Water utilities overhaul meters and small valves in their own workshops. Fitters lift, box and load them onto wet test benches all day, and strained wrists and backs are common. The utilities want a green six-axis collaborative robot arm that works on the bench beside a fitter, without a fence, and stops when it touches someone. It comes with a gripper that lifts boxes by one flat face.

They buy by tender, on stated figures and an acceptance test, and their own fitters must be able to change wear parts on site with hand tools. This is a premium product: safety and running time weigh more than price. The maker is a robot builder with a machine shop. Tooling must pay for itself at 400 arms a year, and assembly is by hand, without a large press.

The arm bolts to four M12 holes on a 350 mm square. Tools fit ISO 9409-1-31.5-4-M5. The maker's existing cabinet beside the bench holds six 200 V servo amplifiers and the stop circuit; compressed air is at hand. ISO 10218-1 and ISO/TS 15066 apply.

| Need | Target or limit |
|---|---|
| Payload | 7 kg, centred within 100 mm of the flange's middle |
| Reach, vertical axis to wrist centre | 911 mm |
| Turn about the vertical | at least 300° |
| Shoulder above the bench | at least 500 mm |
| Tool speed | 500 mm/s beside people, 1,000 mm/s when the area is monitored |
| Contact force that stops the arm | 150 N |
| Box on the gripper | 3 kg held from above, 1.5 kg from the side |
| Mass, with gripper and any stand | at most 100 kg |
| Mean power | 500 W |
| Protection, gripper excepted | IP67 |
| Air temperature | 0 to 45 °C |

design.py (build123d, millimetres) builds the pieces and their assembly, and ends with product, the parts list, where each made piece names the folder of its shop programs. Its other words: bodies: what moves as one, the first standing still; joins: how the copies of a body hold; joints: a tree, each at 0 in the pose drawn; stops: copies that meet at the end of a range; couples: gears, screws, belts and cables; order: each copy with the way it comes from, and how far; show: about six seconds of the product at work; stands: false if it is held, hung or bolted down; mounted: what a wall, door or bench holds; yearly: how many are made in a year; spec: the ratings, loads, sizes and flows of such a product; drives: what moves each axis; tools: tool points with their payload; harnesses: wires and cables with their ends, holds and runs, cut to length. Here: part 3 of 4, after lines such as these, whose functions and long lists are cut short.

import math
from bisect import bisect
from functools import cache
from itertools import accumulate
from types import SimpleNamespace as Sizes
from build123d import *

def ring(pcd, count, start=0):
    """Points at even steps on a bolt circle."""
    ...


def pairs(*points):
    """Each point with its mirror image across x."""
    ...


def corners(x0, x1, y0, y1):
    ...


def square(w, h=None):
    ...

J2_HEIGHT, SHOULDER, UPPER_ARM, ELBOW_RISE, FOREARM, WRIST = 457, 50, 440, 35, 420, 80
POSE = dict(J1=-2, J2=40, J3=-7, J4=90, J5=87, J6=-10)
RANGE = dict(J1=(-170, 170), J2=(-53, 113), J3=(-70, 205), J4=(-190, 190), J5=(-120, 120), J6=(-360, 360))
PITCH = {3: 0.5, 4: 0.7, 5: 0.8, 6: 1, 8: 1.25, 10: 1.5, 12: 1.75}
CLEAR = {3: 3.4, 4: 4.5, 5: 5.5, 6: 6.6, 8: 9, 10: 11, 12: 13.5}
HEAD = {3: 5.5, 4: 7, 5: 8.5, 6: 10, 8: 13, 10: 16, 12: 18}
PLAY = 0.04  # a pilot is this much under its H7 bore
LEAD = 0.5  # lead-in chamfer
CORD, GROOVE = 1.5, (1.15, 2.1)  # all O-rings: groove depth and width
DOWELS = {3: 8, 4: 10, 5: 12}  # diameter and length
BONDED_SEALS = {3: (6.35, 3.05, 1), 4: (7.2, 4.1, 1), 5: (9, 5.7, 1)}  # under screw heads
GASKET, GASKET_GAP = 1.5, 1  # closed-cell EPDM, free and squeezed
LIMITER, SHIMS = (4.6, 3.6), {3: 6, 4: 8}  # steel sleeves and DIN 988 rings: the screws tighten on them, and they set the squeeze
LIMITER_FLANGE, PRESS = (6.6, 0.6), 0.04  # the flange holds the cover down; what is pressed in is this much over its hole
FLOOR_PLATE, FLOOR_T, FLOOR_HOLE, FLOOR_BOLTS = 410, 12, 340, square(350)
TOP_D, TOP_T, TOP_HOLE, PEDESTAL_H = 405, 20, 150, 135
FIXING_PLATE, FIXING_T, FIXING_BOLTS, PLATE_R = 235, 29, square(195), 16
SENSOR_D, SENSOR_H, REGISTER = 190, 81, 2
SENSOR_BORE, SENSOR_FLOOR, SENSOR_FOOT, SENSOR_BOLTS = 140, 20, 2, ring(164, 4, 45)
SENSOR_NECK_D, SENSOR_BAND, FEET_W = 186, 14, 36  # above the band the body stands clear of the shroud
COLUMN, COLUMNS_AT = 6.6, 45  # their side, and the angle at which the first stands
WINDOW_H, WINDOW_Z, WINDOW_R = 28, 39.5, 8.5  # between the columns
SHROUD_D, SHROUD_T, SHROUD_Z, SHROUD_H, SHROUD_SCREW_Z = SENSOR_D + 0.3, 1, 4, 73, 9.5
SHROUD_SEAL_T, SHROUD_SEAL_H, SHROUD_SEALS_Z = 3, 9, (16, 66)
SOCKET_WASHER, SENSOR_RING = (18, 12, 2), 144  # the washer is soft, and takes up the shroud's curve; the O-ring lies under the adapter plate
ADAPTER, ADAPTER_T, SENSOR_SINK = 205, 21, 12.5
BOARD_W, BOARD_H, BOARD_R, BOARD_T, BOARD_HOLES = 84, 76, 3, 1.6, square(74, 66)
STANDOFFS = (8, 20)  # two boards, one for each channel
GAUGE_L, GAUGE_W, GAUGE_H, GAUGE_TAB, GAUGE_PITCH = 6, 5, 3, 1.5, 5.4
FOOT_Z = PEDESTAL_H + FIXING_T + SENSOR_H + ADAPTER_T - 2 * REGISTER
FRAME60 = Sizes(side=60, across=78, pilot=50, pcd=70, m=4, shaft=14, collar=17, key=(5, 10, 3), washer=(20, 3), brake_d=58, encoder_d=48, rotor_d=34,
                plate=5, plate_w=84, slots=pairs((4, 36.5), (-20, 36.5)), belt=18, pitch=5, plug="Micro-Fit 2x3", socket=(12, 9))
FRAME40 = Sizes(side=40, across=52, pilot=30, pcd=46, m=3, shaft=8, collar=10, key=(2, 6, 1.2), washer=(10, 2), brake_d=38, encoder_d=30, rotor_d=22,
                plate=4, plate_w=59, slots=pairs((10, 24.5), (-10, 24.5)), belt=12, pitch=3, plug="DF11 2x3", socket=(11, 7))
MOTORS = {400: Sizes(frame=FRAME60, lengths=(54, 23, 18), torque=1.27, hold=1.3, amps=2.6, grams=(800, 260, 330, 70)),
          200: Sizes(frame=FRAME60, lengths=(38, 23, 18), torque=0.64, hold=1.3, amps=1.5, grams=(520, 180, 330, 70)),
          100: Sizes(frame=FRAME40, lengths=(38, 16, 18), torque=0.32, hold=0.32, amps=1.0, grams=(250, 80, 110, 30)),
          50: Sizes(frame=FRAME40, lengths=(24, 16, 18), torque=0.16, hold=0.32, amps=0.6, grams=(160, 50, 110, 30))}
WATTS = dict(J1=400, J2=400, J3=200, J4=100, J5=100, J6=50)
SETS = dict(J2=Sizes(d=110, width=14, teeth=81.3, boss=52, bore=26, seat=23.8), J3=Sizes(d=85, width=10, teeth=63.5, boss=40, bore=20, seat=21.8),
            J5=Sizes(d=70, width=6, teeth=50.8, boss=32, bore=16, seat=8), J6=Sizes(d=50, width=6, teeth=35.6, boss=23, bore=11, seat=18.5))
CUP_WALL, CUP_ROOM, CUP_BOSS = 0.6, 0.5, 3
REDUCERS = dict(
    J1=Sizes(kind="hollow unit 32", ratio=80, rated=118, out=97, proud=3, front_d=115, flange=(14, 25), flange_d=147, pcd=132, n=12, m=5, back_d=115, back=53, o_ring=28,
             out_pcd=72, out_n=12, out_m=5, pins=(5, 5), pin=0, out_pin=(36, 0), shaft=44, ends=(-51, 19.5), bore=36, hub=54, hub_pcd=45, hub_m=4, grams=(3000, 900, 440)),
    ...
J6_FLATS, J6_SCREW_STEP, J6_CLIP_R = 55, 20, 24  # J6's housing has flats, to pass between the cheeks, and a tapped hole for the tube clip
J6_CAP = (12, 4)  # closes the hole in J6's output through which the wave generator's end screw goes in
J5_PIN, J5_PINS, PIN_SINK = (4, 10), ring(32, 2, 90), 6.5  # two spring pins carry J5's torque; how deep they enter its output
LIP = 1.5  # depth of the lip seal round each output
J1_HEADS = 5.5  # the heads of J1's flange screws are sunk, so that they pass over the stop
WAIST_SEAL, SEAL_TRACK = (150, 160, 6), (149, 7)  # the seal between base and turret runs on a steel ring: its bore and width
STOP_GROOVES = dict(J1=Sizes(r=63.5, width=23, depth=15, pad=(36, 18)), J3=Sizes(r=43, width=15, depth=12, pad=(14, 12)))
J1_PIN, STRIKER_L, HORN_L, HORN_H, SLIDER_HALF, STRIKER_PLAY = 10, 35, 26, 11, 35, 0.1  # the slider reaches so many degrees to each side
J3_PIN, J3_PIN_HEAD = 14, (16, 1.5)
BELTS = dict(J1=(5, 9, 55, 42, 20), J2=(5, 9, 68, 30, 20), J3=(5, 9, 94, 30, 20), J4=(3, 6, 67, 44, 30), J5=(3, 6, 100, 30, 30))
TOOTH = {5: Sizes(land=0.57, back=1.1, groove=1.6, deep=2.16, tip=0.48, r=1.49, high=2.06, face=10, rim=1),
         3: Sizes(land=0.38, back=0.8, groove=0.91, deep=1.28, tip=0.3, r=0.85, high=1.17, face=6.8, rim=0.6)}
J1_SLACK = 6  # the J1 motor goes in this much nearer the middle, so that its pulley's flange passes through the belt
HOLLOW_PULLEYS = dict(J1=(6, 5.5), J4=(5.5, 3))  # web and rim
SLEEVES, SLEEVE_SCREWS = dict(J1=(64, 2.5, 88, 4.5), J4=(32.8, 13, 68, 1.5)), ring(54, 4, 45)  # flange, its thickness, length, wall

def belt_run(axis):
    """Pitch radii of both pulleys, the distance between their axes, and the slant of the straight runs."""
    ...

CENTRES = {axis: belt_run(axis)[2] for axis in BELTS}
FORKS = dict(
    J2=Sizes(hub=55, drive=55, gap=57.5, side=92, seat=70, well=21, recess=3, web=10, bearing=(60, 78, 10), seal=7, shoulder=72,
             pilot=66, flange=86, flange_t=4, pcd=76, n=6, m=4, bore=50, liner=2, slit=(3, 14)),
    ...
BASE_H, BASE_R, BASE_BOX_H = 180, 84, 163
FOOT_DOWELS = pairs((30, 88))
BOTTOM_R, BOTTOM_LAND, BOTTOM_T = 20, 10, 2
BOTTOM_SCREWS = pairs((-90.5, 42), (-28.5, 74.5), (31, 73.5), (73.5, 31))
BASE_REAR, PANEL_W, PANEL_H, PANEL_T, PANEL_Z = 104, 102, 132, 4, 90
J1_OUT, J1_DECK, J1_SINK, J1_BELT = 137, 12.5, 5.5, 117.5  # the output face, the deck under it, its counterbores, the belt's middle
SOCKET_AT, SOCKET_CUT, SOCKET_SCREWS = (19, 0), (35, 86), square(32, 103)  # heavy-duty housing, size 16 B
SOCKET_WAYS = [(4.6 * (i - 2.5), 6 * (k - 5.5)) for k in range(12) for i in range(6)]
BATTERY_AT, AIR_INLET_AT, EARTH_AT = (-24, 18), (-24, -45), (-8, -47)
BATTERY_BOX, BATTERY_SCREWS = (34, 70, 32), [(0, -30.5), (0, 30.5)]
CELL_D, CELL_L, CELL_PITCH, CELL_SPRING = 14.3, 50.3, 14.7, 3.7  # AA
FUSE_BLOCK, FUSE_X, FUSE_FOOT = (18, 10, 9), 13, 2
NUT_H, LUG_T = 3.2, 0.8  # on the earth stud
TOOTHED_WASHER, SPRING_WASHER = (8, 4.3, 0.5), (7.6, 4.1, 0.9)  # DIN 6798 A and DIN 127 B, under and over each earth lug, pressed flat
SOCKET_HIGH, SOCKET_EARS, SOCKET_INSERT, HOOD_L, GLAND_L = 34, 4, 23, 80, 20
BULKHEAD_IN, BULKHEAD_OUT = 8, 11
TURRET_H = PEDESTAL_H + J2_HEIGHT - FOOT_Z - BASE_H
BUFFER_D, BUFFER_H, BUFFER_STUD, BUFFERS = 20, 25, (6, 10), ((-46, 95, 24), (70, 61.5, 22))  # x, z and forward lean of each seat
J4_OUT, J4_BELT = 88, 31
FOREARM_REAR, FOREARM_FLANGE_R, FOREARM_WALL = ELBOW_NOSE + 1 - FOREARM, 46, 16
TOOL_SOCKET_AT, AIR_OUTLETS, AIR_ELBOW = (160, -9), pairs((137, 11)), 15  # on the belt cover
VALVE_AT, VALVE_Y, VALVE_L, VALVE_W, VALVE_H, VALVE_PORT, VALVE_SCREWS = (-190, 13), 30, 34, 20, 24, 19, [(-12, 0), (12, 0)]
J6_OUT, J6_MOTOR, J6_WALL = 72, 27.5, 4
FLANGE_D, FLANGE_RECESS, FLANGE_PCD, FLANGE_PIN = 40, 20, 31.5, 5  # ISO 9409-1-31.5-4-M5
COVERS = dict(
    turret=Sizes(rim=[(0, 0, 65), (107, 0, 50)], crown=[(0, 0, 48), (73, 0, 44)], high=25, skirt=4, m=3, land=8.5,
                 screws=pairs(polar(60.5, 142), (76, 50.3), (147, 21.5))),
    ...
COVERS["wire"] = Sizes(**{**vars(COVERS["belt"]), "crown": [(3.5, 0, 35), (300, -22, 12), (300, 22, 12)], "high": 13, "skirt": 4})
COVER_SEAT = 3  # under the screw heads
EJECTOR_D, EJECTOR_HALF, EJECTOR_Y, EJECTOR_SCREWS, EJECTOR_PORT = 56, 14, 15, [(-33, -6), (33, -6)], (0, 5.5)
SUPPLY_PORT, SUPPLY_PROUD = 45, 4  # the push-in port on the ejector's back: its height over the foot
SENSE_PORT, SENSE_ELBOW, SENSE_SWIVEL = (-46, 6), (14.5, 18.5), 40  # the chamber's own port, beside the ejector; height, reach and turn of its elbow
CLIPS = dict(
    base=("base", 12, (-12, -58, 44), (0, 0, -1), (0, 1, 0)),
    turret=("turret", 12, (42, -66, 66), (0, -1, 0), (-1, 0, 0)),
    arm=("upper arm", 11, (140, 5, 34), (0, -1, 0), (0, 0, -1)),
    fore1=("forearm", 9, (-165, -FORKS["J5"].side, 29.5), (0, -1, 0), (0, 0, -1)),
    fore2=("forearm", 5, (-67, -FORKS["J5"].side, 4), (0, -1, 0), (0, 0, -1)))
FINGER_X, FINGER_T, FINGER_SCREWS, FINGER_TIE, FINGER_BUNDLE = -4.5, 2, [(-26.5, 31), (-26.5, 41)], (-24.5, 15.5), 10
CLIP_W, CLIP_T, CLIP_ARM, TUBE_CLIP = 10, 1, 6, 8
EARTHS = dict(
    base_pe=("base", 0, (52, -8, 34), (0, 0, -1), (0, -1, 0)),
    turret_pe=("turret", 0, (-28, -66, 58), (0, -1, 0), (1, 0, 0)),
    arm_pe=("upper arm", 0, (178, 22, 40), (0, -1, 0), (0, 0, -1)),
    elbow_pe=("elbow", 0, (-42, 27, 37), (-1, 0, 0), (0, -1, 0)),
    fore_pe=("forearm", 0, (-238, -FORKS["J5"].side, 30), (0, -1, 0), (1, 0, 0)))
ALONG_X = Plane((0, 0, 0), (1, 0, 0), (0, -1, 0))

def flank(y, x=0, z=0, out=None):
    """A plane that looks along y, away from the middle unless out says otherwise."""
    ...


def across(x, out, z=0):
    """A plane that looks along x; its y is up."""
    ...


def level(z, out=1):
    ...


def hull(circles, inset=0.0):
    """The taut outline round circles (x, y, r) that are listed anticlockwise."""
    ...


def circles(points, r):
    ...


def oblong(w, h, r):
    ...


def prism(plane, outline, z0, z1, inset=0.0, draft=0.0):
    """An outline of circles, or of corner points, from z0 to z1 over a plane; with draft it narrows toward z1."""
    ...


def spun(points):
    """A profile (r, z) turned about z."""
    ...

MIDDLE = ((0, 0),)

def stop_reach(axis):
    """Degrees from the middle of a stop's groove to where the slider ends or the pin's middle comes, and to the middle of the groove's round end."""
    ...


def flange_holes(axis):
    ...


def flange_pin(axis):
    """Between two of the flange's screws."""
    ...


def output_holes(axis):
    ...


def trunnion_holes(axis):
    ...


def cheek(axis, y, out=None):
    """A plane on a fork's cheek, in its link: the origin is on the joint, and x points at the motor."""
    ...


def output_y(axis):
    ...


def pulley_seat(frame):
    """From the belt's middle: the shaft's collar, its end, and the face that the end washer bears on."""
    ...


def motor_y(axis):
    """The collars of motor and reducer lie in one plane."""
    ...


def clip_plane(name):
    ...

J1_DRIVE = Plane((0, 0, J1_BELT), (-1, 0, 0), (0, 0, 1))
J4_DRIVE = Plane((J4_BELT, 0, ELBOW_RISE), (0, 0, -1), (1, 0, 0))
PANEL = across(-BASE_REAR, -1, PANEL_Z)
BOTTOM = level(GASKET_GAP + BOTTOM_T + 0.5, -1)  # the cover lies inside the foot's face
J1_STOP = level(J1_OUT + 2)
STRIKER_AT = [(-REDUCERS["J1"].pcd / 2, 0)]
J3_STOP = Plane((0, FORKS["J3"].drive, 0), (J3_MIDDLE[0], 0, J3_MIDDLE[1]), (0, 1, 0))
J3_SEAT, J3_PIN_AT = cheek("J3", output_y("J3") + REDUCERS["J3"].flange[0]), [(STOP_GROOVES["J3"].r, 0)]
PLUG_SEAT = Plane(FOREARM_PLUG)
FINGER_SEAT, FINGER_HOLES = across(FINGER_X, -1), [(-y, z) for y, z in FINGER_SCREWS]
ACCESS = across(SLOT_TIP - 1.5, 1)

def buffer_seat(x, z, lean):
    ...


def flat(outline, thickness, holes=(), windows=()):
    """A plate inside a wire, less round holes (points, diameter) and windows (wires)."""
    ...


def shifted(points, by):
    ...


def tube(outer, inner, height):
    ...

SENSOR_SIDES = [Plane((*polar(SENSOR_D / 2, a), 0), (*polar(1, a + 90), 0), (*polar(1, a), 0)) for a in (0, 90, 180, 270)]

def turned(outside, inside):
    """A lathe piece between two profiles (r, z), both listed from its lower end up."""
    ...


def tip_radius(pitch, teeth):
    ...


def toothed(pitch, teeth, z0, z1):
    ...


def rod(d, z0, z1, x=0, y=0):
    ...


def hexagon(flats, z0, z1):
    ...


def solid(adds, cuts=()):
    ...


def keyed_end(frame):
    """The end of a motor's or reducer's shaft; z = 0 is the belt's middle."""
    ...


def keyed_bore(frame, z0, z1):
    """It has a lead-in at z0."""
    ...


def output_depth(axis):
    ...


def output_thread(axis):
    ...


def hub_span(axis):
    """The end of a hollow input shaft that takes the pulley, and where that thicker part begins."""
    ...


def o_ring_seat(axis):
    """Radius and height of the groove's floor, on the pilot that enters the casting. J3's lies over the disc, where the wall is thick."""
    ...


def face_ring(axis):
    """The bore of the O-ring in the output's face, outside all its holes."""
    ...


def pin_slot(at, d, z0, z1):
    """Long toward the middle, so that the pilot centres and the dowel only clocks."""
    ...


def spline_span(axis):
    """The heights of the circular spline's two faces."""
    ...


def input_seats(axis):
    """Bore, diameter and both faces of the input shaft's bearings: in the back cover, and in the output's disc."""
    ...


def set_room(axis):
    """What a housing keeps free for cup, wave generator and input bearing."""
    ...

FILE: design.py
def make_reducer_housing(axis):
    unit, floor = REDUCERS[axis], -output_depth(axis) - 0.1
    (f0, f1), front, back, race, way = unit.flange, (unit.front_d - PLAY) / 2, (unit.back_d - PLAY) / 2, unit.out / 2, unit.shaft / 2 + 0.05
    rear = [(back - LEAD, -unit.back), (back, LEAD - unit.back), (back, -f1)] * (unit.back > f1)
    outline = [(way, -unit.back), *rear, (unit.flange_d / 2, -f1), (unit.flange_d / 2, -f0), (front, -f0),
               (front, -unit.proud - LEAD), (front - LEAD, -unit.proud), (race + LIP, -unit.proud), (race + LIP, -unit.proud - 3), (race + 0.05, -unit.proud - 3),
               (race + 0.05, floor), (way, floor)]
    holes = [rod(CLEAR[unit.m], -f1, -f0, x, y) for x, y in flange_holes(axis)]
    holes.append(pin_slot(*flange_pin(axis), unit.pins[0], -f1, 5 - f1 if axis == "J6" else -f0))
    if axis == "J1":
        holes += [rod(3, -unit.back, 8 - unit.back, x, y) for x, y in SLEEVE_SCREWS] + [rod(HEAD[unit.m] + 1, -f0 - J1_HEADS, -f0, x, y) for x, y in flange_holes(axis)]
        holes.append(rod(J1_PIN + STRIKER_PLAY, -f1, -f0, *STRIKER_AT[0]))  # the steel flange backs the striker when it is struck
    if axis == "J6":
        holes += [rod(3, -f0 - 7, -f0, J6_CLIP_R), *(prism(Plane.XY, corners(s * J6_FLATS / 2, s * 40, -40, 40), -f1, -f0) for s in (1, -1))]
    r, z = o_ring_seat(axis)
    return solid([spun(outline)], [*holes, hollow_plug(axis, 0.1) if unit.bore else set_room(axis), spun(corners(r, r + 3, z - GROOVE[1] / 2, z + GROOVE[1] / 2))])


def hollow_plug(axis, grow=0.0):
    unit = REDUCERS[axis]
    top = -output_depth(axis) - 2
    return rod(0.7 * unit.back_d + 8 * grow, max(3 - unit.back, top - 12) - grow, top + grow)


def flexspline(axis):
    gears, top, (back, _) = SETS[axis], -REDUCERS[axis].disc, spline_span(axis)
    r, boss, way, skin = gears.teeth / 2, gears.boss / 2, gears.bore / 2, top - CUP_ROOM
    return spun([(way, top), (boss, top), (boss, skin), (r - 2, skin), (r, skin - 2), (r, back), (r - CUP_WALL, back), (r - CUP_WALL, skin - 2.2),
                 (r - 2.2, skin - CUP_WALL), (boss, skin - CUP_WALL), (boss, top - CUP_BOSS), (way, top - CUP_BOSS)])


def make_reducer_output(axis):
    unit, r = REDUCERS[axis], (REDUCERS[axis].out - PLAY) / 2
    way = unit.shaft / 2 + 0.05 if unit.bore else 0
    parts = [spun([(way, -output_depth(axis)), (r, -output_depth(axis)), (r, -0.3), (r - 0.3, 0), (way, 0)])]
    holes = [rod(unit.out_m, -output_thread(axis), 0, x, y) for x, y in output_holes(axis)]
    if axis in SETS:
        parts.append(flexspline(axis))
        holes += [hole for d, od, z0, z1 in input_seats(axis)[1:] for hole in (rod(od, z0, z1), rod(d + 3, z1, z1 + 0.5))]
    if axis == "J5":
        holes += [rod(J5_PIN[0], -PIN_SINK - 0.5, 0, x, y) for x, y in J5_PINS]
    else:
        holes.append(pin_slot(unit.out_pin, unit.pins[1], -DOWELS[unit.pins[1]] / 2 - 0.5, 0))
    if axis == "J6":
        holes += [rod(SETS[axis].bore, -unit.disc, 0), rod(J6_CAP[0], -J6_CAP[1], 0)]
    else:
        middle = (face_ring(axis) + CORD) / 2
        holes.append(spun(corners(middle - GROOVE[1] / 2, middle + GROOVE[1] / 2, -GROOVE[0], 0)))
    return solid(parts, holes)


def make_reducer_input(axis):
    unit, frame = REDUCERS[axis], MOTORS[WATTS[axis]].frame
    if unit.bore:
        end, root = hub_span(axis)
        holes = [rod(unit.hub_m, end, end + math.copysign(6.6, root - end), x, y) for x, y in ring(unit.hub_pcd, 6)]
        return solid([rod(unit.shaft, *unit.ends), hollow_plug(axis), rod(unit.hub - PLAY, end, root)], [rod(unit.bore, *unit.ends), *holes])
    (back, front), (collar, _, floor), plug = spline_span(axis), pulley_seat(frame), SETS[axis].teeth - 2 * CUP_WALL - 0.1
    if axis == "J6":  # its hub is clamped between the motor's collar and an end washer, as the pulleys are
        seat = unit.ends[0] + floor - collar
        return solid([rod(unit.shaft, *unit.ends), rod(plug, back + 0.3, front)], [*keyed_bore(frame, unit.ends[0], seat), rod(frame.washer[0] + 0.5, seat, front)])
    (_, od, _, top), (nose, *_) = input_seats(axis)
    dished = rod(plug, back + 0.3, front + 2) - rod(od + 5, back, top + 0.5)
    return solid([rod(unit.shaft, unit.ends[0], front), dished, rod(nose, front, unit.ends[1]), level(unit.ends[0] + collar, -1) * keyed_end(frame)])


def make_timing_pulley(frame, teeth):
    tooth, r, (collar, _, floor) = TOOTH[frame.pitch], tip_radius(frame.pitch, teeth), pulley_seat(frame)
    half = tooth.face / 2
    rims = [rod(2 * r + 4, s * half, s * (half + tooth.rim)) for s in (1, -1)]
    return solid([toothed(frame.pitch, teeth, -half, half), *rims, rod(frame.collar + 4, collar, 0)], [*keyed_bore(frame, collar, floor), rod(frame.washer[0] + 0.5, floor, 10)])


def on_belt(axis, s, h):
    """The point s along the belt's loop and h outside its pitch line; the reducer's pulley is at the origin."""
    r1, r2, c, a = belt_run(axis)
    run, wrap = c * math.cos(a), r2 * (math.pi - 2 * a)
    if s < run:
        return (r1 + h) * math.sin(a) + s * math.cos(a), (r1 + h) * math.cos(a) - s * math.sin(a)
    if s < run + wrap:
        t = math.pi / 2 - a - (s - run) / r2
        return c + (r2 + h) * math.cos(t), (r2 + h) * math.sin(t)
    s -= run + wrap
    if s < run:
        return c + (r2 + h) * math.sin(a) - s * math.cos(a), -(r2 + h) * math.cos(a) - s * math.sin(a)
    t = a - math.pi / 2 - (s - run) / r1
    return (r1 + h) * math.cos(t), (r1 + h) * math.sin(t)


def pulley_phases(axis):
    """The angles at which a tooth of the belt lies in each pulley."""
    (pitch, _, teeth, _, _), (_, _, c, a) = BELTS[axis], belt_run(axis)
    (x1, y1), (x2, y2) = (on_belt(axis, (k + 0.5) * pitch, 0) for k in (teeth - 1, math.ceil(c * math.cos(a) / pitch)))
    return math.degrees(math.atan2(y1, x1)), math.degrees(math.atan2(y2, x2 - c))


def make_belt(axis):
    (pitch, width, teeth, _, _), (r1, r2, c, _) = BELTS[axis], belt_run(axis)
    tooth = TOOTH[pitch]
    form = [(-tooth.r - 0.7 * tooth.tip, 0), (-tooth.r, tooth.high - tooth.r), (0, tooth.high), (tooth.r, tooth.high - tooth.r), (tooth.r + 0.7 * tooth.tip, 0)]
    rows = [[on_belt(axis, (k + 0.5) * pitch + along, -tooth.land - deep) for along, deep in form] for k in range(teeth)]
    inside = Wire([edge for p, after in zip(rows, rows[1:] + rows[:1])
                   for edge in (Edge.make_line(*p[:2]), Edge.make_three_point_arc(*p[1:4]), Edge.make_line(*p[3:]), Edge.make_line(p[4], after[0]))])
    with BuildPart() as belt:
        back = hull([(0, 0, r1 + tooth.back), (c, 0, r2 + tooth.back)])
        extrude(Pos(0, 0, -width / 2) * Face(back, [inside]), amount=width, dir=(0, 0, 1))
    return belt.part


def make_bearing_ring(axis, outer):  # the balls are a ridge of the outer ring that runs in the inner one's groove
    d, od, width = FORKS[axis].bearing
    land, lip = d / 2 + 0.19 * (od - d), od / 2 - 0.17 * (od - d)
    race = [(land, 0.3 * width), (land - 0.1 * width, 0.4 * width), (land - 0.1 * width, 0.6 * width), (land, 0.7 * width)]
    if not outer:
        return turned([(land, 0), *race, (land, width)], [(d / 2, 0), (d / 2, width)])
    balls = shifted([(land, 0.4), *race, (land, width - 0.4)], (0.05, 0))
    return turned([(od / 2, 0), (od / 2, width)], [(lip, 0), (lip, 0.4), *balls, (lip, width - 0.4), (lip, width)])


def clip_eye(size):
    return size / 2 + CLIP_ARM, 0, size / 2 + CLIP_T


def make_clip(size, m=4):
    x, _, z = clip_eye(size)
    band = [prism(ALONG_X, outline, -CLIP_W / 2, CLIP_W / 2) for outline in ([(x, z, z)], corners(-0.95 * m, x, 0, 2 * CLIP_T))]
    return solid(band, [prism(ALONG_X, [(x, z, size / 2)], -CLIP_W, CLIP_W), rod(CLEAR[m], 0, 3)])

def make_panel_socket():
    ears = prism(Plane.XY, oblong(43, 113, 5), 0, SOCKET_EARS)
    return solid([ears, prism(Plane.XY, oblong(43, 93, 5), 0, SOCKET_HIGH)],
                 [prism(Plane.XY, oblong(*SOCKET_CUT, 3), 0, SOCKET_HIGH), *(rod(CLEAR[4], 0, 5, x, y) for x, y in SOCKET_SCREWS)])


def make_socket_insert():
    ways = [prism(Plane.XY, shifted(square(2.4), at), SOCKET_HIGH - 8, SOCKET_HIGH) for at in SOCKET_WAYS]
    return solid([prism(Plane.XY, oblong(*SOCKET_CUT, 3), SOCKET_INSERT, SOCKET_HIGH)], ways)


def make_plug_hood():
    shell = Solid.make_loft([Pos(0, y, z) * hull(oblong(43, h, 6)) for z, y, h in ((0, 0, 93), (22, 0, 91), (HOOD_L, -3, 66))], True)
    latches = [prism(Plane.XY, corners(s * 21.5, s * 24, y - 7, y + 7), -14, 12) for s in (1, -1) for y in (-27, 27)]
    grips = [prism(across(0, 1, 9), [(y, 0, 3)], -24, 24) for y in (-50.5, 50.5)]  # each of the two locking levers reaches round an end of the hood
    arms = [prism(across(s * 21.5, s), circles([(27 * t, 2), (50.5 * t, 9)], 4), 0, 2.5) for s in (1, -1) for t in (1, -1)]
    return solid([shell, *latches, *grips, *arms, hexagon(32, HOOD_L, HOOD_L + 12), rod(26, HOOD_L, HOOD_L + GLAND_L)])


def make_battery_box():
    w, h, deep = BATTERY_BOX
    holes = [rod(3, z, z + 8, x, y) for x, y in BATTERY_SCREWS for z in (0, deep - 8)]
    return solid([prism(Plane.XY, oblong(w, h, 3), 0, deep), rod(9.5, -PANEL_T - 1, 0)], [prism(Plane.XY, square(2 * CELL_PITCH, CELL_L + CELL_SPRING), deep - 2 * CELL_PITCH, deep), *holes])


def make_battery_lid():
    return flat(hull(oblong(*BATTERY_BOX[:2], 3)), 3, [(BATTERY_SCREWS, CLEAR[3])])


def make_cell():
    return solid([rod(CELL_D, 0, CELL_L - 1.2), rod(5.1, 0, CELL_L)])


def make_contact_spring():
    """A conical spring on its foot plate; it presses on the cell."""
    return solid([spun([(0, -CELL_SPRING), (7, -CELL_SPRING), (7, 0.4 - CELL_SPRING), (5, 0.4 - CELL_SPRING), (3.5, 0.3), (2.9, 0.3), (4.4, 0.4 - CELL_SPRING), (0, 0.4 - CELL_SPRING)])])


def make_bulkhead(m, way=0):
    """A round socket or air union that is held in a wall by a nut."""
    return solid([rod(m, -BULKHEAD_IN, 0), hexagon(m + 3, 0, 3), rod(m + 1, 0, BULKHEAD_OUT)], [rod(way, -BULKHEAD_IN, BULKHEAD_OUT)] if way else [])


def make_air_elbow():
    return solid([rod(4, -10, 0), rod(9, 0, 10), prism(across(0, -1, AIR_ELBOW / 3), [(0, 0, 4)], 0, AIR_ELBOW)], [rod(2.5, -10, 6), prism(across(0, -1, AIR_ELBOW / 3), [(0, 0, 1)], 0, AIR_ELBOW)])


def make_panel_nut(m):
    return solid([hexagon(m + 3, 0, 3)], [rod(m, 0, 3)])


def make_valve():
    return solid([prism(Plane.XY, square(VALVE_L, VALVE_W), 0, VALVE_H), prism(Plane.XY, square(16, VALVE_W), 0, VALVE_H + 12)], [rod(CLEAR[3], 0, VALVE_H, x, y) for x, y in VALVE_SCREWS])


def make_ejector():
    face = Plane((0, 0, EJECTOR_D / 2), (1, 0, 0), (0, 1, 0))
    studs = [prism(face, [(x, y, 4)], 0, 17) for x, y in ring(42, 4, 45)]
    drum = [prism(face, [(0, -0.5, EJECTOR_D / 2)], -EJECTOR_HALF, EJECTOR_HALF), prism(face, [(0, 0, 11)], 0, 18), *studs]
    supply = flank(-EJECTOR_HALF, 0, SUPPLY_PORT)
    return solid([prism(Plane.XY, oblong(76, 24, 3), 0, 4), *drum, prism(supply, [(0, 0, 4.5)], 0, SUPPLY_PROUD)],
                 [rod(5.5, 0, 8, *EJECTOR_PORT), prism(supply, [(0, 0, 2)], -8, SUPPLY_PROUD), *(rod(CLEAR[4], 0, 4, x, y) for x, y in EJECTOR_SCREWS)])


def make_sense_elbow():
    high, reach = SENSE_ELBOW
    arm = flank(0, 0, high, -1)
    return solid([rod(5, -4, 0), hexagon(8, 0, 4), rod(8, 4, high), prism(arm, [(0, 0, 5.25)], -5, reach)], [rod(2.5, -4, high), prism(arm, [(0, 0, 2)], -1.5, reach)])


def make_standoff(high):
    return solid([hexagon(5.5, 0, high), rod(3, -6, 0)], [rod(3, high - 7, high)])


def make_gauge():
    return solid([prism(Plane.XY, square(GAUGE_L, GAUGE_W), 0, 0.4), prism(Plane.XY, corners(GAUGE_L / 2 - GAUGE_TAB, GAUGE_L / 2, -GAUGE_W / 2, GAUGE_W / 2), 0, GAUGE_H)])


def make_buffer():
    with BuildPart() as buffer:
        add([rod(BUFFER_D, 0, BUFFER_H), rod(BUFFER_STUD[0], -BUFFER_STUD[1], 0)])
        fillet(buffer.edges().sort_by(Axis.Z)[-1], 2)
    return buffer.part


def plain_pin(d, length):
    return spun([(0, 0), (0.4 * d, 0), (d / 2, 0.1 * d), (d / 2, length - 0.1 * d), (0.4 * d, length), (0, length)])


def make_dowel(d):
    return solid([plain_pin(d, DOWELS[d])])


def make_hardened_pin(length):
    return solid([plain_pin(J1_PIN, length)])


def make_spring_pin():  # as driven in; free, it is 0.5 larger
    d, length = J5_PIN
    return solid([plain_pin(d, length)], [rod(0.6 * d, 0, length), prism(Plane.XY, corners(0, d, -0.2, 0.2), 0, length)])


def make_limiter():
    (r, way_), (flange, thick), top = (d / 2 for d in LIMITER), LIMITER_FLANGE, GASKET_GAP + COVER_SEAT
    return turned([(r, 0), (r, top), (flange / 2, top), (flange / 2, top + thick)], [(way_, 0), (way_, top + thick)])


def make_shim(m):
    return tube(SHIMS[m], m + 0.1, GASKET_GAP)


def make_bonded_seal(m):
    return tube(*BONDED_SEALS[m])


def make_socket_washer():
    return tube(*SOCKET_WASHER)


def make_shroud_seal():  # drawn free; neck and shroud squeeze it by 28 %
    middle = (SENSOR_NECK_D + SHROUD_D) / 2
    return tube(middle + SHROUD_SEAL_T, middle - SHROUD_SEAL_T, SHROUD_SEAL_H)


def make_toothed_washer():
    od, d, thick = TOOTHED_WASHER
    return solid([rod(od, 0, thick)], [rod(d, 0, thick), *(rod(1.2, 0, thick, x, y) for x, y in ring(od, 11))])


def make_spring_washer():
    od, d, thick = SPRING_WASHER
    return solid([rod(od, 0, thick)], [rod(d, 0, thick), prism(Plane.XY, corners(-od, 0, -0.15, 0.15), 0, thick)])


def make_earth_nut():
    return solid([hexagon(7, 0, NUT_H)], [rod(4, 0, NUT_H)])


def make_earth_lock_nut():
    return solid([hexagon(7, 0, NUT_H), rod(6.4, 0, 5)], [rod(4, 0, 5)])


def make_battery_fuse():
    length, w, high = FUSE_BLOCK
    return solid([prism(Plane.XY, shifted(square(length, w), (FUSE_X, 0)), 0, high), prism(Plane.XY, square(w), 0, FUSE_FOOT)], [rod(CLEAR[3], 0, FUSE_FOOT)])



FRAME = {"base": Pos(0, 0, FOOT_Z)}
FRAME["turret"] = FRAME["base"] * Pos(0, 0, BASE_H) * Rot(0, 0, POSE["J1"])
FRAME["upper arm"] = FRAME["turret"] * Pos(SHOULDER, 0, TURRET_H) * Rot(0, POSE["J2"] - 90, 0)
FRAME["elbow"] = FRAME["upper arm"] * Pos(UPPER_ARM, 0, 0) * Rot(0, 90 - POSE["J3"], 0)
FRAME["forearm"] = FRAME["elbow"] * Pos(FOREARM, 0, ELBOW_RISE) * Rot(POSE["J4"], 0, 0)
FRAME["wrist"] = FRAME["forearm"] * Rot(0, -POSE["J5"], 0)
FRAME["flange"] = FRAME["wrist"] * Rot(POSE["J6"], 0, 0) * Plane((WRIST, 0, 0), (0, 0, -1), (1, 0, 0)).location
LINKS = {axis: pair for axis, pair in zip(POSE, zip(FRAME, list(FRAME)[1:]))}
TURNS = dict(J1=(0, 0, 1), J2=(0, 1, 0), J3=(0, -1, 0), J4=(1, 0, 0), J5=(0, -1, 0), J6=(0, 0, 1))
FLIP = Rot(180, 0, 0)


def on(link, plane):
    return FRAME[link] * plane.location


def lift(z):
    return Pos(0, 0, z)


def point(place, *xyz):
    return [round(v, 4) for v in (place * Pos(*(xyz or (0, 0, 0)))).position]


def way(place, *xyz):
    return [round(v, 7) for v in ((place * Pos(*(xyz or (0, 0, 1)))).position - place.position).normalized()]


SENSOR = lift(PEDESTAL_H + FIXING_T - REGISTER)
BOARDS = [SENSOR * lift(SENSOR_FLOOR + high + k * BOARD_T) for k, high in enumerate(accumulate(STANDOFFS))]
# For each channel, each column has one bridge for thrust, with a thermistor, and one for shear.
# The thrust bridges face each other in the middle of the column's flanks: the ring's growth bends the column about them, and torque doesn't bend it at that height.
# The shear bridges lie on its inner face; their grids stand at 45 degrees, and don't read bending.
GAUGES = [[(kind, SENSOR * Rot(0, 0, first + a) * seat.location)
           for kind, first, seat in (("Thrust gauge", COLUMNS_AT, Plane(((SENSOR_NECK_D - COLUMN) / 2, s * COLUMN / 2, WINDOW_Z), (-1, 0, 0), (0, s, 0))),
                                     ("Shear gauge", -COLUMNS_AT, Plane((SENSOR_NECK_D / 2 - COLUMN, 0, WINDOW_Z - s * GAUGE_PITCH / 2), (0, -s, 0), (-1, 0, 0))))
           for a in (0, 90, 180, 270)] for s in (1, -1)]
SHROUD_REAR = SENSOR * across(-SHROUD_D / 2 - SHROUD_T, -1, WINDOW_Z).location
SENSOR_SOCKET = SHROUD_REAR * lift(0.7 * SOCKET_WASHER[2])
PANEL_FACE = on("base", PANEL) * lift(GASKET_GAP + PANEL_T)
CELLS = [PANEL_FACE * Pos(*BATTERY_AT) * Pos(x * CELL_PITCH / 2, 0, BATTERY_BOX[2] + (z / 2 - 1) * CELL_PITCH) * Rot(90 * x * z, 0, 0) * lift((CELL_SPRING - CELL_L) / 2)
         for z in (-1, 1) for x in (-1, 1)]
FUSE = PANEL_FACE * Pos(*BATTERY_AT) * Pos(*BATTERY_SCREWS[0], -PANEL_T) * FLIP
EARTH = PANEL_FACE * Pos(*EARTH_AT, -PANEL_T - TOOTHED_WASHER[2]) * FLIP
CROWN = on("forearm", cheek("J5", FORKS["J5"].side + GASKET_GAP + COVERS["belt"].high))
VALVE = on("forearm", flank(VALVE_Y, *VALVE_AT, out=-1))
REDUCER_AT = dict(J1=on("turret", level(J1_OUT - BASE_H, -1)), J4=on("elbow", across(J4_OUT, 1, ELBOW_RISE)), J6=on("wrist", across(J6_OUT, 1)),
                  **{axis: on(LINKS[axis][0], cheek(axis, output_y(axis), -1)) for axis in FORKS})
BELT_AT = dict(J1=on("base", J1_DRIVE), J4=on("elbow", J4_DRIVE),
               **{axis: on(LINKS[axis][0], cheek(axis, motor_y(axis) + MOTORS[WATTS[axis]].frame.belt)) for axis in FORKS})
MOTOR_AT = {axis: BELT_AT[axis] * Pos(CENTRES[axis], 0, -MOTORS[WATTS[axis]].frame.belt) for axis in BELTS} | dict(J6=on("wrist", across(J6_MOTOR, 1)))

# ======== Pieces, their copies, and the order in which they go together

GREEN, GREY, DARK = "#62c346", "#5c5f62", "#46494b"
CAST, PLASTIC, RUBBER = "aluminium A356", "PC-ABS", "rubber NBR"  # the foundry hardens the castings to T6, which is no step of the programs
URETHANE = "polyurethane rubber"
MADE = [(["Floor plate", "Pedestal drum", "Pedestal top"], "mild steel S235", DARK + " paint"),
        (["Fixing plate", "Adapter plate"], "structural steel S355", GREY + " paint"),
        (["Sensor body"], "alloy steel 42CrMo4", "nickel"), (["Shroud"], "steel DC01", GREY + " paint"), (["Sensor board"], "FR4", "green plastic"),
        (["Base"], CAST, GREY + " paint"), (["Connector plate", "Bottom cover"], "mild steel S235", "zinc steel"),
        (["Turret", "Upper arm", "Elbow", "Forearm", "Wrist"], CAST, GREEN + " paint"),
        (["Turret cover", "Arm cover", "Cable cover", "Elbow cap", "Forearm belt cover", "Forearm wire cover", "Wrist cap"], PLASTIC, GREEN + " plastic"),
        (["Turret gasket", "Arm gasket", "Cable cover gasket", "Elbow gasket", "Forearm gasket", "Wrist gasket", "Panel gasket", "Bottom gasket", "Suction gasket"], "foam", "black foam"),
        (["J1 stop slider"], "alloy steel 42CrMo4", "blackened steel"), (["J1 stop pad", "J3 stop pad"], "TPU", "black rubber"),
        (["Large motor plate", "Small motor plate", "Motor spacer", "Harness finger", "J1 pulley", "J4 pulley", "Suction plate"], "aluminium 6061-T6", "aluminium"),
        (["J2 trunnion", "J3 trunnion", "J5 trunnion", "J3 stop pin"], "stainless steel 420", "stainless steel"),
        (["J1 cable sleeve", "J4 cable sleeve", "J2 liner", "J3 liner", "J5 liner"], "acetal (POM)", "white plastic"), (["Tool flange"], "stainless steel 303", "stainless steel"),
        (["Gripper body"], "aluminium 6061-T6", "black anodised aluminium"), (["Foam pad"], "foam", "black foam")]
PIECES = {name: dict(folder=name.lower().replace(" ", "_"), material=material, finish=finish) for names, material, finish in MADE for name in names}
PLACES, BODIES, JOINS, JOINTS, COUPLES = {}, {link: [] for link in FRAME}, [], [], []


def buy(name, sold_as, material, finish, grams, **more):
    PIECES[name] = dict(bought=sold_as, material=material, finish=finish, grams=grams, **more)


def threads(points, m, z0, z1, male=False, pitch=None):
    return [{"male": male, "d": m, "pitch": pitch or PITCH[m], "from": [x, y, z0], "to": [x, y, z1]} for x, y in points]


def put(name, link, *places):
    """Places copies of a piece on a body, and gives their names."""
    there = PLACES.setdefault(name, [])
    names = [f"{name}-{len(there) + k + 1}" for k in range(len(places))]
    there += places
    BODIES.setdefault(link, []).extend(names)
    return names


def step(names, place, travel=40):
    """They come in down the z axis of the place."""
    return {"put": names, "from": way(place), "travel": travel}


def fit(name, link, place, travel=40, at=MIDDLE):
    return step(put(name, link, *(place * Pos(x, y) for x, y in at)), place, travel)


def led(entry, place, *moves):
    """The same step by several straight moves, given from its seat outward."""
    return {"put": entry["put"], "path": [[round(Vector(move).length * v, 4) for v in way(place, *move)] for move in moves]}


def group(name, steps, place, travel):
    return [{"group": name, "steps": steps}, step(["@" + name], place, travel)]


def screws(m, length, link, place, at=MIDDLE, kind="Cap screw", locked=False, patched=False):
    """Liquid thread lock would crack the mouldings, so their screws have a nylon patch."""
    name = f"{kind} M{m}x{length}" + ", thread lock" * locked + ", nylon patch" * patched
    standard = {"Button screw": "ISO7380", "Earth stud": "ISO7380", "Earth screw": "ISO7380", "Sunk screw": "ISO10642"}.get(kind, "ISO4762")
    PIECES[name] = {"bought": f"{standard} M{m}x{length}"}
    return fit(name, link, place, length + 2, at)


def pressed(entry, seat):
    JOINS.extend([name, seat, "press"] for name in entry["put"])
    return entry


def dowels(d, link, seat, face, at):  # m6 in H7 is a driving fit; the next piece shuts the pin in
    name = f"Dowel {d}x{DOWELS[d]}"
    PIECES[name] = {"bought": f"ISO2338 {d}x{DOWELS[d]}"}
    return pressed(fit(name, link, face * lift(-DOWELS[d] / 2), 60, at), seat)


def stop_pads(axis, link, plane):
    """One is bonded into each end of the groove."""
    depth, face = STOP_GROOVES[axis].depth, on(link, plane)
    pads = put(f"{axis} stop pad", link, *(floor * Rot(0, 0, stop_reach(axis)[1]) for floor in (face * lift(-depth), face * FLIP)))
    JOINS.extend([pad, f"{link.capitalize()}-1", "glue"] for pad in pads)
    return step(pads, face, 70)


def o_ring(name, d, link, place):
    PIECES[name] = {"bought": f"ORING {d:g}x{CORD}"}
    return fit(name, link, place, 60)


def shaft_seal(name, link, place, d, od, width):
    buy(name, f"rotary shaft seal {d} x {od} x {width}, two lips", RUBBER, "black rubber", round((od ** 2 - d ** 2) * width / 800, 1))
    return pressed(fit(name, link, place), f"{link.capitalize()}-1")


def hinge(name, link, moves, place, axis=(0, 0, 1), **more):
    JOINTS.append(dict(name=name, type="hinge", on=link, moves=moves, at=point(place), axis=way(place, *axis), **more))


for axis, (inner, outer) in LINKS.items():
    unit, motor = REDUCERS[axis], MOTORS[WATTS[axis]]
    gear = f"strain wave reducer, {unit.kind}, {unit.ratio} to 1, {unit.rated} N m, crossed roller output bearing"
    servo = f"AC servo motor {WATTS[axis]} W 200 V, {motor.torque} N m, 6000 rpm, with brake {motor.hold} N m and absolute encoder"
    collar, tip, _ = pulley_seat(motor.frame)
    if unit.bore:
        hub = threads(ring(unit.hub_pcd, 6), unit.hub_m, hub_span(axis)[0], hub_span(axis)[0] - math.copysign(6.6, hub_span(axis)[0]))
    else:
        hub = threads(MIDDLE * (axis in FORKS), motor.frame.m, unit.ends[0] + collar - tip, unit.ends[0] - 1)
    tapped = dict(J1=threads(SLEEVE_SCREWS, 3, -unit.back, 8 - unit.back), J6=threads([(J6_CLIP_R, 0)], 3, -unit.flange[0], -unit.flange[0] - 7))
    buy(f"{axis} reducer housing", gear, "alloy steel", "grey steel", unit.grams[0], threads=tapped.get(axis, []))
    buy(f"{axis} reducer output", gear, "bearing steel", "bright steel", unit.grams[1], threads=threads(output_holes(axis), unit.out_m, 0, -output_thread(axis)))
    buy(f"{axis} wave generator", gear, "alloy steel", "bright steel", unit.grams[2], threads=hub)
    buy(f"{axis} lip seal", gear, RUBBER, "black rubber", 3)
    for name, (d, od, width) in zip(("input", "pilot"), unit.bearings if axis in SETS else ()):
        buy(f"{axis} {name} bearing", gear, "bearing steel", "ground steel", round((od ** 2 - d ** 2) * width / 240))
    buy(f"{axis} motor stator", servo, "steel", "black paint", motor.grams[0], threads=threads(ring(motor.frame.pcd, 4, 45), motor.frame.m, 0, -2.2 * motor.frame.m))
    buy(f"{axis} motor rotor", servo, "steel", "bright steel", motor.grams[1], threads=threads(MIDDLE, motor.frame.m, motor.frame.belt + tip, motor.frame.belt + collar + 1))
    buy(f"{axis} brake", servo, "steel", "grey steel", motor.grams[2])
    buy(f"{axis} encoder", servo, "PBT-GF30", "#c0281e plastic", motor.grams[3])
    JOINTS.append(dict(name=axis, type="hinge", on=inner, moves=outer, at=point(FRAME[outer] if axis in FORKS else REDUCER_AT[axis]),
                       axis=way(FRAME[outer], *TURNS[axis]), range=[end - POSE[axis] for end in RANGE[axis]]))

for frame in (FRAME60, FRAME40):
    (width, length, _), (d, thick) = frame.key, frame.washer
    buy(f"Key {width}x{width}", f"parallel key DIN 6885 B {width} x {width} x {length}", "steel C45", "bright steel", round(width ** 2 * length / 127, 1))
    buy(f"End washer M{frame.m}", f"shaft end washer {d} x {thick}, countersunk for M{frame.m}", "steel", "blackened steel", round(d ** 2 * thick / 185, 1))
for high in STANDOFFS:
    buy(f"Standoff {high}", f"hexagon standoff M3 x {high}, male and female", "brass", "brass", 0.22 * high, threads=threads(MIDDLE, 3, 0, -6, True) + threads(MIDDLE, 3, high, high - 7))
for m, (od, d, thick) in BONDED_SEALS.items():
    buy(f"Bonded seal M{m}", f"bonded seal M{m}, {d} x {od} x {thick}, nitrile", "steel", "zinc steel", 0.06 * m)

buy("Thrust gauge", "foil strain gauge, full bridge 1000 ohm, matched to steel, with 10k thermistor and leads", "polyimide", "#c8862a plastic", 0.3)
buy("Shear gauge", "foil strain gauge, full shear bridge 1000 ohm, matched to steel, with leads", "polyimide", "#c8862a plastic", 0.3)
buy("Panel socket", "heavy-duty connector size 16 B, 72 poles and leading earth contact, 250 V 10 A", "aluminium", "#8d9092 paint", 150)
buy("Socket insert", "heavy-duty connector size 16 B, 72 poles and leading earth contact, 250 V 10 A", "PC", "light grey plastic", 70)
buy("Plug hood", "heavy-duty connector size 16 B, 72 poles and leading earth contact, 250 V 10 A", "aluminium", "#8d9092 paint", 330)
buy("Battery box", "battery box 4 x AA, 6 V, with lid", "ABS", "black plastic", 30,
    threads=threads(BATTERY_SCREWS, 3, 0, 8) + threads(BATTERY_SCREWS, 3, BATTERY_BOX[2], BATTERY_BOX[2] - 8))
buy("Battery lid", "battery box 4 x AA, 6 V, with lid", "ABS", "black plastic", 7)
buy("Contact spring", "battery box 4 x AA, 6 V, with lid", "spring steel", "nickel", 0.8, flexible=True)
buy("Buffer", f"polyurethane buffer {BUFFER_D} x {BUFFER_H}, 70 Shore D, with M6 stud", URETHANE, "black rubber", 14,
    threads=threads(MIDDLE, BUFFER_STUD[0], 0, -BUFFER_STUD[1], True))  # the stud is steel
for name, length in (("J1 striker", STRIKER_L), ("J1 horn", HORN_L)):
    buy(name, f"hardened dowel pin {J1_PIN} m6 x {length}, steel, ISO 8734", "bearing steel", "ground steel", round(0.61 * length))
buy("Toothed washer", "serrated lock washer M4, DIN 6798 A, 4.3 x 8 x 0.5", "spring steel", "zinc steel", 0.12)
buy("Spring washer", "spring lock washer M4, DIN 127 B, 4.1 x 7.6 x 0.9", "zinc steel", "zinc steel", 0.19)
buy("Seal track", "hardened stainless wear sleeve 149 x 150 x 7", "stainless steel 420", "stainless steel", 13)
buy("Sealing cap", "sealing end cap 52 x 6, rubber on a steel cup", RUBBER, GREEN + " paint", 14)
buy("J6 sealing cap", "sealing end cap 12 x 4, rubber on a steel cup", RUBBER, "black rubber", 0.8)
buy("Socket washer", "soft sealing washer 12 x 18 x 2", RUBBER, "black rubber", 0.3)
buy("M12 socket", "M12 panel socket, 8 poles, with header DF11 2 x 4 at its back", "brass", "black plastic", 14, threads=threads(MIDDLE, 12, 0, -BULKHEAD_IN, True, 1))
buy("Socket nut", "panel nut M12 x 1", "brass", "nickel", 2, threads=threads(MIDDLE, 12, 0, 3, False, 1))
buy("Air union", "push-in bulkhead union for 4 mm tube", "brass", "black plastic", 10, threads=threads(MIDDLE, 10, 0, -BULKHEAD_IN, True, 1))
buy("Tube clip", f"steel P-clip {TUBE_CLIP} mm, M3", "steel", "zinc steel", 3)
buy("Air elbow", "push-in stem elbow for 4 mm tube", "PBT-GF30", "black plastic", 2)
buy("Union nut", "panel nut M10 x 1", "brass", "nickel", 1.7, threads=threads(MIDDLE, 10, 0, 3, False, 1))
buy("Solenoid valve", "solenoid valve block 24 V 1 W: latching 2/2 supply valve, 2/2 blow-off valve and vacuum switch, push-in ports for 4 mm tube",
    "PBT-GF30", "light grey plastic", 45)
buy("Vacuum ejector", "multi-stage vacuum ejector with silencer and non-return valve, push-in supply port for 4 mm tube", "PA6-GF30", "black plastic", 120)
buy("Sense elbow", "push-in screw-in elbow for 4 mm tube, thread M5 with sealing washer", "brass", "black plastic", 5, threads=threads(MIDDLE, 5, 0, -4, True))
buy("Spring pin", "slotted spring pin ISO 8752 4 x 10, heavy duty, 11.24 kN", "spring steel", "blackened steel", 0.6)
buy("Limiter", "flanged compression limiter for M3, 4.6 x 4, flange 6.6", "steel", "zinc steel", 0.3)
buy("Shim M3", "shim ring DIN 988, 3 x 6 x 1", "steel", "bright steel", 0.16)
buy("Shim M4", "shim ring DIN 988, 4 x 8 x 1", "steel", "bright steel", 0.3)
buy("Shroud seal", "self-adhesive closed-cell EPDM strip 9 x 3", "foam", "black foam", 3)
buy("Battery fuse", "fused distributor, 100 mA, with header JST PHD 2 x 6", "PA6", "black plastic", 3)
PIECES |= {name: {"bought": standard} for name, standard in (("Cell", "CELL AA"), ("Earth nut", "ISO4032 M4"), ("Earth lock nut", "ISO10511 M4"))}


def reducer(axis, output, shaft):
    """A reducer and its O-rings. Only J1's is fitted the other way round, with its housing on the moving link."""
    inner, outer = LINKS[axis]
    fixed, turning = (outer, inner) if axis == "J1" else (inner, outer)
    hinge(f"{axis} input", inner, f"{axis} input", Location(shaft.position, FRAME[outer].orientation), TURNS[axis])
    names = (put(f"{axis} reducer housing", fixed, REDUCER_AT[axis]) + put(f"{axis} reducer output", turning, output)
             + put(f"{axis} wave generator", f"{axis} input", shaft) + put(f"{axis} lip seal", fixed, REDUCER_AT[axis]))
    if axis in FORKS:
        names += put(f"{axis} input bearing", fixed, REDUCER_AT[axis]) + put(f"{axis} pilot bearing", turning, output)
    ratio = REDUCERS[axis].ratio
    COUPLES.append(dict(follows=f"{axis} input", drive=axis, ratio=ratio + 1 if axis == "J1" else -ratio, between=[names[2], names[axis != "J1"]], unit=True))
    radius, z = o_ring_seat(axis)
    steps = [{"put": names}, o_ring(f"{axis} O-ring", 2 * radius, fixed, REDUCER_AT[axis] * lift(z) * (Location() if axis in FORKS else FLIP))]
    return steps if axis == "J6" else [*steps, o_ring(f"{axis} face ring", face_ring(axis), turning, output * lift(-GROOVE[0] / 2))]


def servo(axis, rotor_body, turn=0):
    place = MOTOR_AT[axis]
    parts = [put(f"{axis} {part}", LINKS[axis][0], place)[0] for part in ("motor stator", "brake", "encoder")]
    return {"put": parts + put(f"{axis} motor rotor", rotor_body, place * Rot(0, 0, turn))}


def key(frame, link, place):
    return fit(f"Key {frame.key[0]}x{frame.key[0]}", link, place, frame.key[1] + 2)


def end_screw(frame, link, place, travel=20):
    """Washer and locked screw clamp a hub against the shaft's collar."""
    floor = place * lift(pulley_seat(frame)[2])
    return [fit(f"End washer M{frame.m}", link, floor, travel),
            screws(frame.m, 4 * frame.m - 4, link, floor * lift(frame.washer[1]), kind="Sunk screw", locked=True) | {"travel": travel}]


def pulley(axis, teeth, link, place):
    """A bought pulley on its key."""
    (pitch, width, *_), frame = BELTS[axis], MOTORS[WATTS[axis]].frame
    name = f"Timing pulley {pitch}M {teeth}T"
    buy(name, f"timing pulley HTD {pitch}M, {teeth} teeth, {width} mm belt, bore {frame.shaft} H7 with keyway and counterbore", "aluminium 6061", "aluminium",
        round(0.1 * (tip_radius(pitch, teeth) - TOOTH[pitch].deep) ** 2))
    return [key(frame, link, place), fit(name, link, place, 20), *end_screw(frame, link, place)]


def belt_drive(axis, wheel):
    """Motor, plate and pulley go in as one; the belt is laid on, the plate slid back and screwed down."""
    link, frame, place = LINKS[axis][0], MOTORS[WATTS[axis]].frame, MOTOR_AT[axis]
    (pitch, width, teeth, _, small), turn = BELTS[axis], pulley_phases(axis)[1]
    buy(f"{axis} belt", f"timing belt HTD {pitch}M, {width} wide, endless, {pitch * teeth} long, {teeth} teeth", "rubber", "black rubber", round(teeth * pitch ** 2 * width / 1350), flexible=True)
    hinge(f"{axis} rotor", link, f"{axis} rotor", place)
    steps = [servo(axis, f"{axis} rotor", turn), fit("Large motor plate" if frame is FRAME60 else "Small motor plate", link, place),
             screws(frame.m, 2 * frame.m + 4, link, place * lift(frame.plate), ring(frame.pcd, 4, 45), locked=True),
             *pulley(axis, small, f"{axis} rotor", place * lift(frame.belt) * Rot(0, 0, turn))]
    belt = put(f"{axis} belt", link, BELT_AT[axis])
    COUPLES.append(dict(follows=f"{axis} rotor", drive=f"{axis} input", between=[steps[4]["put"][0], wheel], belt=belt[0]))
    heads = place * lift(frame.plate) if axis in FORKS else place * FLIP
    built, entry = group(f"{axis} motor", steps, heads, 150)
    if axis == "J4":
        entry = led(entry, FRAME[link], (-20, 0, 0), (0, 0, 10), (-100, 0, 0))
    laid_on = {"put": belt, "in_place": "wound"}  # the belt is endless, and is slipped over the pulleys while slack
    if axis == "J1":  # its belt is first hung round the large pulley; the motor rises through the loop and draws it tight
        entry = led(entry, FRAME[link], (J1_SLACK, 0, 0), (0, 0, -150))
    spacers = [fit("Motor spacer", link, on(link, cheek(axis, FORKS[axis].side)), at=pairs((CENTRES[axis], frame.slots[0][1])))] if axis == "J5" else []
    return [*spacers, built, entry, laid_on, screws(frame.m, 2 * frame.m + 4 + 2 * len(spacers), link, heads, frame.slots, locked=True)]


def fork_joint(axis):
    """The link is hung between the cheeks; the reducer enters from one side, and the trunnion from the other."""
    (inner, outer), fork, unit = LINKS[axis], FORKS[axis], REDUCERS[axis]
    flange_screw, output_screw = dict(J2=(30, 20), J3=(25, 16), J5=(16, 10))[axis]
    d, od, width = fork.bearing
    for part in ("inner", "outer"):
        buy(f"{axis} bearing {part} ring", f"thin section ball bearing {d} x {od} x {width}, sealed", "bearing steel", "ground steel", round((od ** 2 - d ** 2) * width / 450))
    seat, face, turn = on(outer, flank(fork.seal + width - fork.hub)), on(outer, flank(output_y(axis))), pulley_phases(axis)[0]
    link = put(outer.capitalize(), outer, FRAME[outer])
    rings = put(f"{axis} bearing outer ring", outer, seat) + put(f"{axis} bearing inner ring", inner, seat)
    JOINS.append([rings[0], link[0], "glue"])  # retaining compound; the inner ring floats on the trunnion
    JOINS.append([f"{axis} liner-1", f"{axis} trunnion-1", "snap"])
    hung = [{"put": link}, step(rings, seat), shaft_seal(f"{axis} trunnion seal", outer, seat * lift(width + 0.3), d, od, fork.seal)]
    stop = []
    if axis == "J3":
        hung.append(stop_pads(axis, outer, J3_STOP))
        stop.append(fit("J3 stop pin", inner, on(inner, J3_SEAT) * lift(-J3_PIN_HEAD[1] - 0.1), 60, J3_PIN_AT))
        JOINS.append(["J3 stop pin-1", "Upper arm-1", "glue"])  # retaining compound, which also seals it
    if axis == "J5":
        pins = pressed(fit("Spring pin", outer, face * lift(PIN_SINK - J5_PIN[1]), 30, J5_PINS), link[0])
    else:
        pins = dowels(unit.pins[1], outer, link[0], face, [unit.out_pin])
    gear = reducer(axis, face * FLIP, REDUCER_AT[axis] * Rot(0, 0, -turn))
    wheel = pulley(axis, BELTS[axis][3], f"{axis} input", BELT_AT[axis] * Rot(0, 0, turn))
    heads, idle = face * FLIP * lift(fork.web - 0.12 * (axis == "J5")), on(inner, cheek(axis, -fork.seat))
    under, over = (on(inner, cheek(axis, output_y(axis) + depth)) for depth in unit.flange)
    entry = FRAME[outer if axis == "J2" else inner] * Rot(0, 90, 0)
    return [*group(outer, hung, entry, 200), *stop, pins, dowels(unit.pins[0], inner, f"{inner.capitalize()}-1", under, flange_pin(axis)),
            *group(f"{axis} reducer", gear, BELT_AT[axis], 70), screws(unit.m, flange_screw, inner, over, flange_holes(axis), locked=True),
            screws(unit.out_m, output_screw, outer, heads, output_holes(axis), "Sunk screw" if axis == "J5" else "Cap screw", locked=True) | {"travel": 2 * fork.side},
            o_ring(f"{axis} trunnion ring", fork.pilot - 1, inner, idle * lift(-GROOVE[1] / 2)), fit(f"{axis} trunnion", inner, idle, 60),
            screws(fork.m, 2 * fork.m + 4 - 2 * (axis == "J5"), inner, idle * lift(fork.flange_t), trunnion_holes(axis), "Button screw" if axis == "J5" else "Cap screw", locked=True),
            fit(f"{axis} liner", inner, idle * lift(fork.flange_t), 60), *wheel, *belt_drive(axis, wheel[1]["put"][0])]


def hollow_drive(axis):
    """The reducer's parts, and the steps that drive its hollow shaft."""
    unit, (inner, outer), web = REDUCERS[axis], LINKS[axis], HOLLOW_PULLEYS[axis][0]
    wheel = Location(point(REDUCER_AT[axis], 0, 0, hub_span(axis)[0]), BELT_AT[axis].orientation) * Rot(0, 0, pulley_phases(axis)[0])
    shaft = wheel * (FLIP if axis == "J1" else Location()) * lift(-hub_span(axis)[0])
    gear = reducer(axis, REDUCER_AT[axis] * Rot(0, 0, POSE[axis]), shaft)
    return gear, [step(put(f"{axis} pulley", f"{axis} input", wheel), wheel * FLIP, 150),
                  screws(unit.hub_m, 2 * unit.hub_m + 4, f"{axis} input", wheel * lift(-web) * FLIP, ring(unit.hub_pcd, 6), locked=True), *belt_drive(axis, f"{axis} pulley-1")]


HOLDS, LUGS = {}, {}

def clip(name):
    link, size = CLIPS[name][:2]
    place = on(link, clip_plane(name))
    buy(f"Cable clip {size} mm", f"nylon P-clip {size} mm, {CLIP_W} wide, M4", "PA6", "black plastic", 1)
    steps = [fit(f"Cable clip {size} mm", link, place, 15), screws(4, 8, link, place * lift(2 * CLIP_T), kind="Button screw", locked=True)]
    HOLDS[name] = dict(by=steps[0]["put"][0], at=point(place, *clip_eye(size)), along=way(place, 0, 1, 0))
    return steps


def earth(name):
    """One lug with one wire. A toothed washer bites into the bare casting, and a spring washer keeps the screw tight."""
    link = EARTHS[name][0]
    seat = on(link, clip_plane(name))
    place = seat * lift(TOOTHED_WASHER[2])
    steps = [fit("Toothed washer", link, seat, 15), fit("Spring washer", link, place * lift(LUG_T), 15), screws(4, 10, link, place * lift(LUG_T + SPRING_WASHER[2]), kind="Earth screw")]
    LUGS[name] = {"on": steps[-1]["put"][0], "by": "ring M4", "at": point(place), "out": way(place, 1, 0, 0), "row": way(place)}
    return steps


def close(cover, seal, link, plane, at, fittings=()):
    """The limiters are pressed into the cover first, and stay in it."""
    place = on(link, plane)
    shell = put(cover, link, place * lift(GASKET_GAP))
    steps = [{"put": shell}, pressed(fit("Limiter", link, place, 50, at), shell[0]), *fittings]
    return [fit(seal, link, place * lift((GASKET_GAP - GASKET) / 2)), *group(shell[0].lower(), steps, place, 50),
            screws(3, 10, link, place * lift(GASKET_GAP + COVER_SEAT + LIMITER_FLANGE[1]), at, patched=True)]


def bulkhead(name, link, place, wall):  # sockets, unions and battery box bring flat seals of their own, which are not drawn
    return [fit(name, link, place), fit("Socket nut" if name == "M12 socket" else "Union nut", link, place * lift(-wall) * FLIP)]


def pedestal_steps():
    JOINS.extend([["Pedestal drum-1", "Floor plate-1", "weld"], ["Pedestal top-1", "Pedestal drum-1", "weld"]])  # MIG fillet welds
    return [{"put": put("Floor plate", "base", Location())}, fit("Pedestal drum", "base", lift(FLOOR_T)), fit("Pedestal top", "base", lift(PEDESTAL_H - TOP_T))]


def sensor_steps():
    """A closed unit: two foam strips seal the shroud, and an O-ring the adapter plate."""
    top, nut = FRAME["base"], SHROUD_REAR * lift(-SHROUD_T - 0.4) * FLIP
    body_ = put("Sensor body", "base", SENSOR * Rot(0, 0, COLUMNS_AT))
    gauges = [led(fit(kind, "base", place), place, (0, 0, 5), (-60, 0, 0)) for channel in GAUGES for kind, place in channel]
    strips = [fit("Shroud seal", "base", SENSOR * lift(z), 80) for z in SHROUD_SEALS_Z]
    JOINS.extend([stuck["put"][0], body_[0], "glue"] for stuck in (*gauges, *strips))
    steps = [{"put": body_}, *gauges, *strips, fit("Shroud", "base", SENSOR * lift(SHROUD_Z), 90),
             *(screws(4, 8, "base", SENSOR * side.location * Pos(0, SHROUD_SCREW_Z, (SHROUD_D - SENSOR_D) / 2 + SHROUD_T), kind="Button screw", locked=True) for side in SENSOR_SIDES),
             fit("Socket washer", "base", SENSOR_SOCKET * lift(-SOCKET_WASHER[2])), fit("M12 socket", "base", SENSOR_SOCKET), led(fit("Socket nut", "base", nut), SENSOR, (45, 0, 0), (0, 0, 60))]
    for board, high in zip(BOARDS, STANDOFFS):
        steps += [fit(f"Standoff {high}", "base", board * lift(-high), 80, BOARD_HOLES), fit("Sensor board", "base", board, 80)]
    steps += [screws(3, 6, "base", BOARDS[-1] * lift(BOARD_T), BOARD_HOLES),
              step(put("Fixing plate", "base", lift(PEDESTAL_H)), FLIP), screws(12, 30, "base", lift(PEDESTAL_H + SENSOR_SINK) * FLIP, SENSOR_BOLTS)]
    return [*group("force sensor", steps, Location(), 40), screws(12, 45, "base", SENSOR * lift(REGISTER), FIXING_BOLTS),
            o_ring("Sensor ring", SENSOR_RING, "base", SENSOR * lift(SENSOR_H + GROOVE[0] / 2)),
            fit("Adapter plate", "base", top * lift(-ADAPTER_T)), screws(12, 25, "base", top * lift(-SENSOR_SINK), SENSOR_BOLTS),
            dowels(FLANGE_PIN, "base", "Adapter plate-1", top, FOOT_DOWELS)]


def waist_steps():
    unit, place = REDUCERS["J1"], REDUCER_AT["J1"]
    gear, drive = hollow_drive("J1")
    top = place * lift(-unit.back) * FLIP
    JOINS.append(["Seal track-1", "Turret-1", "glue"])  # retaining compound, which also seals it
    lined = [*gear, fit("J1 cable sleeve", "turret", top, 100), screws(3, 10, "turret", top * lift(SLEEVES["J1"][1]), SLEEVE_SCREWS, "Button screw", locked=True)]
    bed = on("base", J1_STOP) * lift(-STOP_GROOVES["J1"].depth)
    slider = [{"put": put("J1 stop slider", "base", bed)}, pressed(fit("J1 horn", "base", bed, at=[(unit.pcd / 2, 0)]), "J1 stop slider-1")]
    JOINS.append(["J1 stop slider-1", "Base-1", "rests"])  # the reducer's flange lies a millimetre over its horn
    base = [{"put": put("Base", "base", FRAME["base"])}, stop_pads("J1", "base", J1_STOP), *group("J1 stop", slider, bed, 70),
            dowels(unit.pins[1], "base", "Base-1", on("base", level(J1_OUT)), [unit.out_pin]),
            shaft_seal("Waist seal", "base", on("base", level(BASE_H - WAIST_SEAL[2])), *WAIST_SEAL)]
    return [{"put": put("Turret", "turret", FRAME["turret"])}, *(fit("Buffer", "turret", on("turret", buffer_seat(*buffer))) for buffer in BUFFERS),
            fit("Seal track", "turret", on("turret", level(1, -1))),
            pressed(fit("J1 striker", "turret", place * lift(HORN_H - unit.flange[0] - STRIKER_L), at=STRIKER_AT), "Turret-1"),
            dowels(unit.pins[0], "turret", "Turret-1", place * lift(-unit.flange[1]), flange_pin("J1")), *group("J1 reducer", lined, place, 60),
            screws(unit.m, 16, "turret", place * lift(-unit.flange[0] - J1_HEADS), flange_holes("J1"), locked=True), *group("base", base, place, 100),
            screws(unit.out_m, 16, "base", on("base", level(J1_OUT - J1_DECK + J1_SINK, -1)), output_holes("J1"), locked=True), *drive, *clip("base")]


def bottom_steps():
    seat = on("base", BOTTOM)
    return [fit("Bottom gasket", "base", seat * lift((GASKET_GAP - GASKET) / 2)), fit("Shim M3", "base", seat, at=BOTTOM_SCREWS), fit("Bottom cover", "base", seat * lift(GASKET_GAP)),
            screws(3, 8, "base", seat * lift(GASKET_GAP + BOTTOM_T), BOTTOM_SCREWS, "Sunk screw", locked=True)]


def forearm_steps():
    unit, place, face = REDUCERS["J4"], REDUCER_AT["J4"], on("forearm", across(J4_OUT - FOREARM, 1))
    (gear, drive), finger = hollow_drive("J4"), on("elbow", FINGER_SEAT)
    forearm = [{"put": put("Forearm", "forearm", FRAME["forearm"])}, dowels(unit.pins[1], "forearm", "Forearm-1", face * FLIP, [unit.out_pin]),
               screws(4, 6, "forearm", on("forearm", PLUG_SEAT), kind="Button screw", locked=True)]
    return [dowels(unit.pins[0], "elbow", "Elbow-1", place * lift(-unit.flange[1]), flange_pin("J4")), *group("J4 reducer", gear, place, 70),
            screws(unit.m, 12, "elbow", place * lift(-unit.flange[0]), flange_holes("J4"), locked=True), *drive,
            fit("Harness finger", "elbow", finger, 70), screws(3, 8, "elbow", finger * lift(FINGER_T), FINGER_HOLES, "Button screw", locked=True),
            fit("J4 cable sleeve", "forearm", place, 90), *group("forearm", forearm, place, 40),
            screws(unit.out_m, 22, "forearm", face * lift(FOREARM_WALL), output_holes("J4"), locked=True) | {"travel": FOREARM},  # straight in, between the cheeks
            pressed(fit("Sealing cap", "forearm", on("forearm", ACCESS), 120), "Forearm-1"),
            fit("Solenoid valve", "forearm", VALVE, 80), screws(3, 30, "forearm", VALVE * lift(VALVE_H), VALVE_SCREWS, locked=True) | {"travel": 80}]
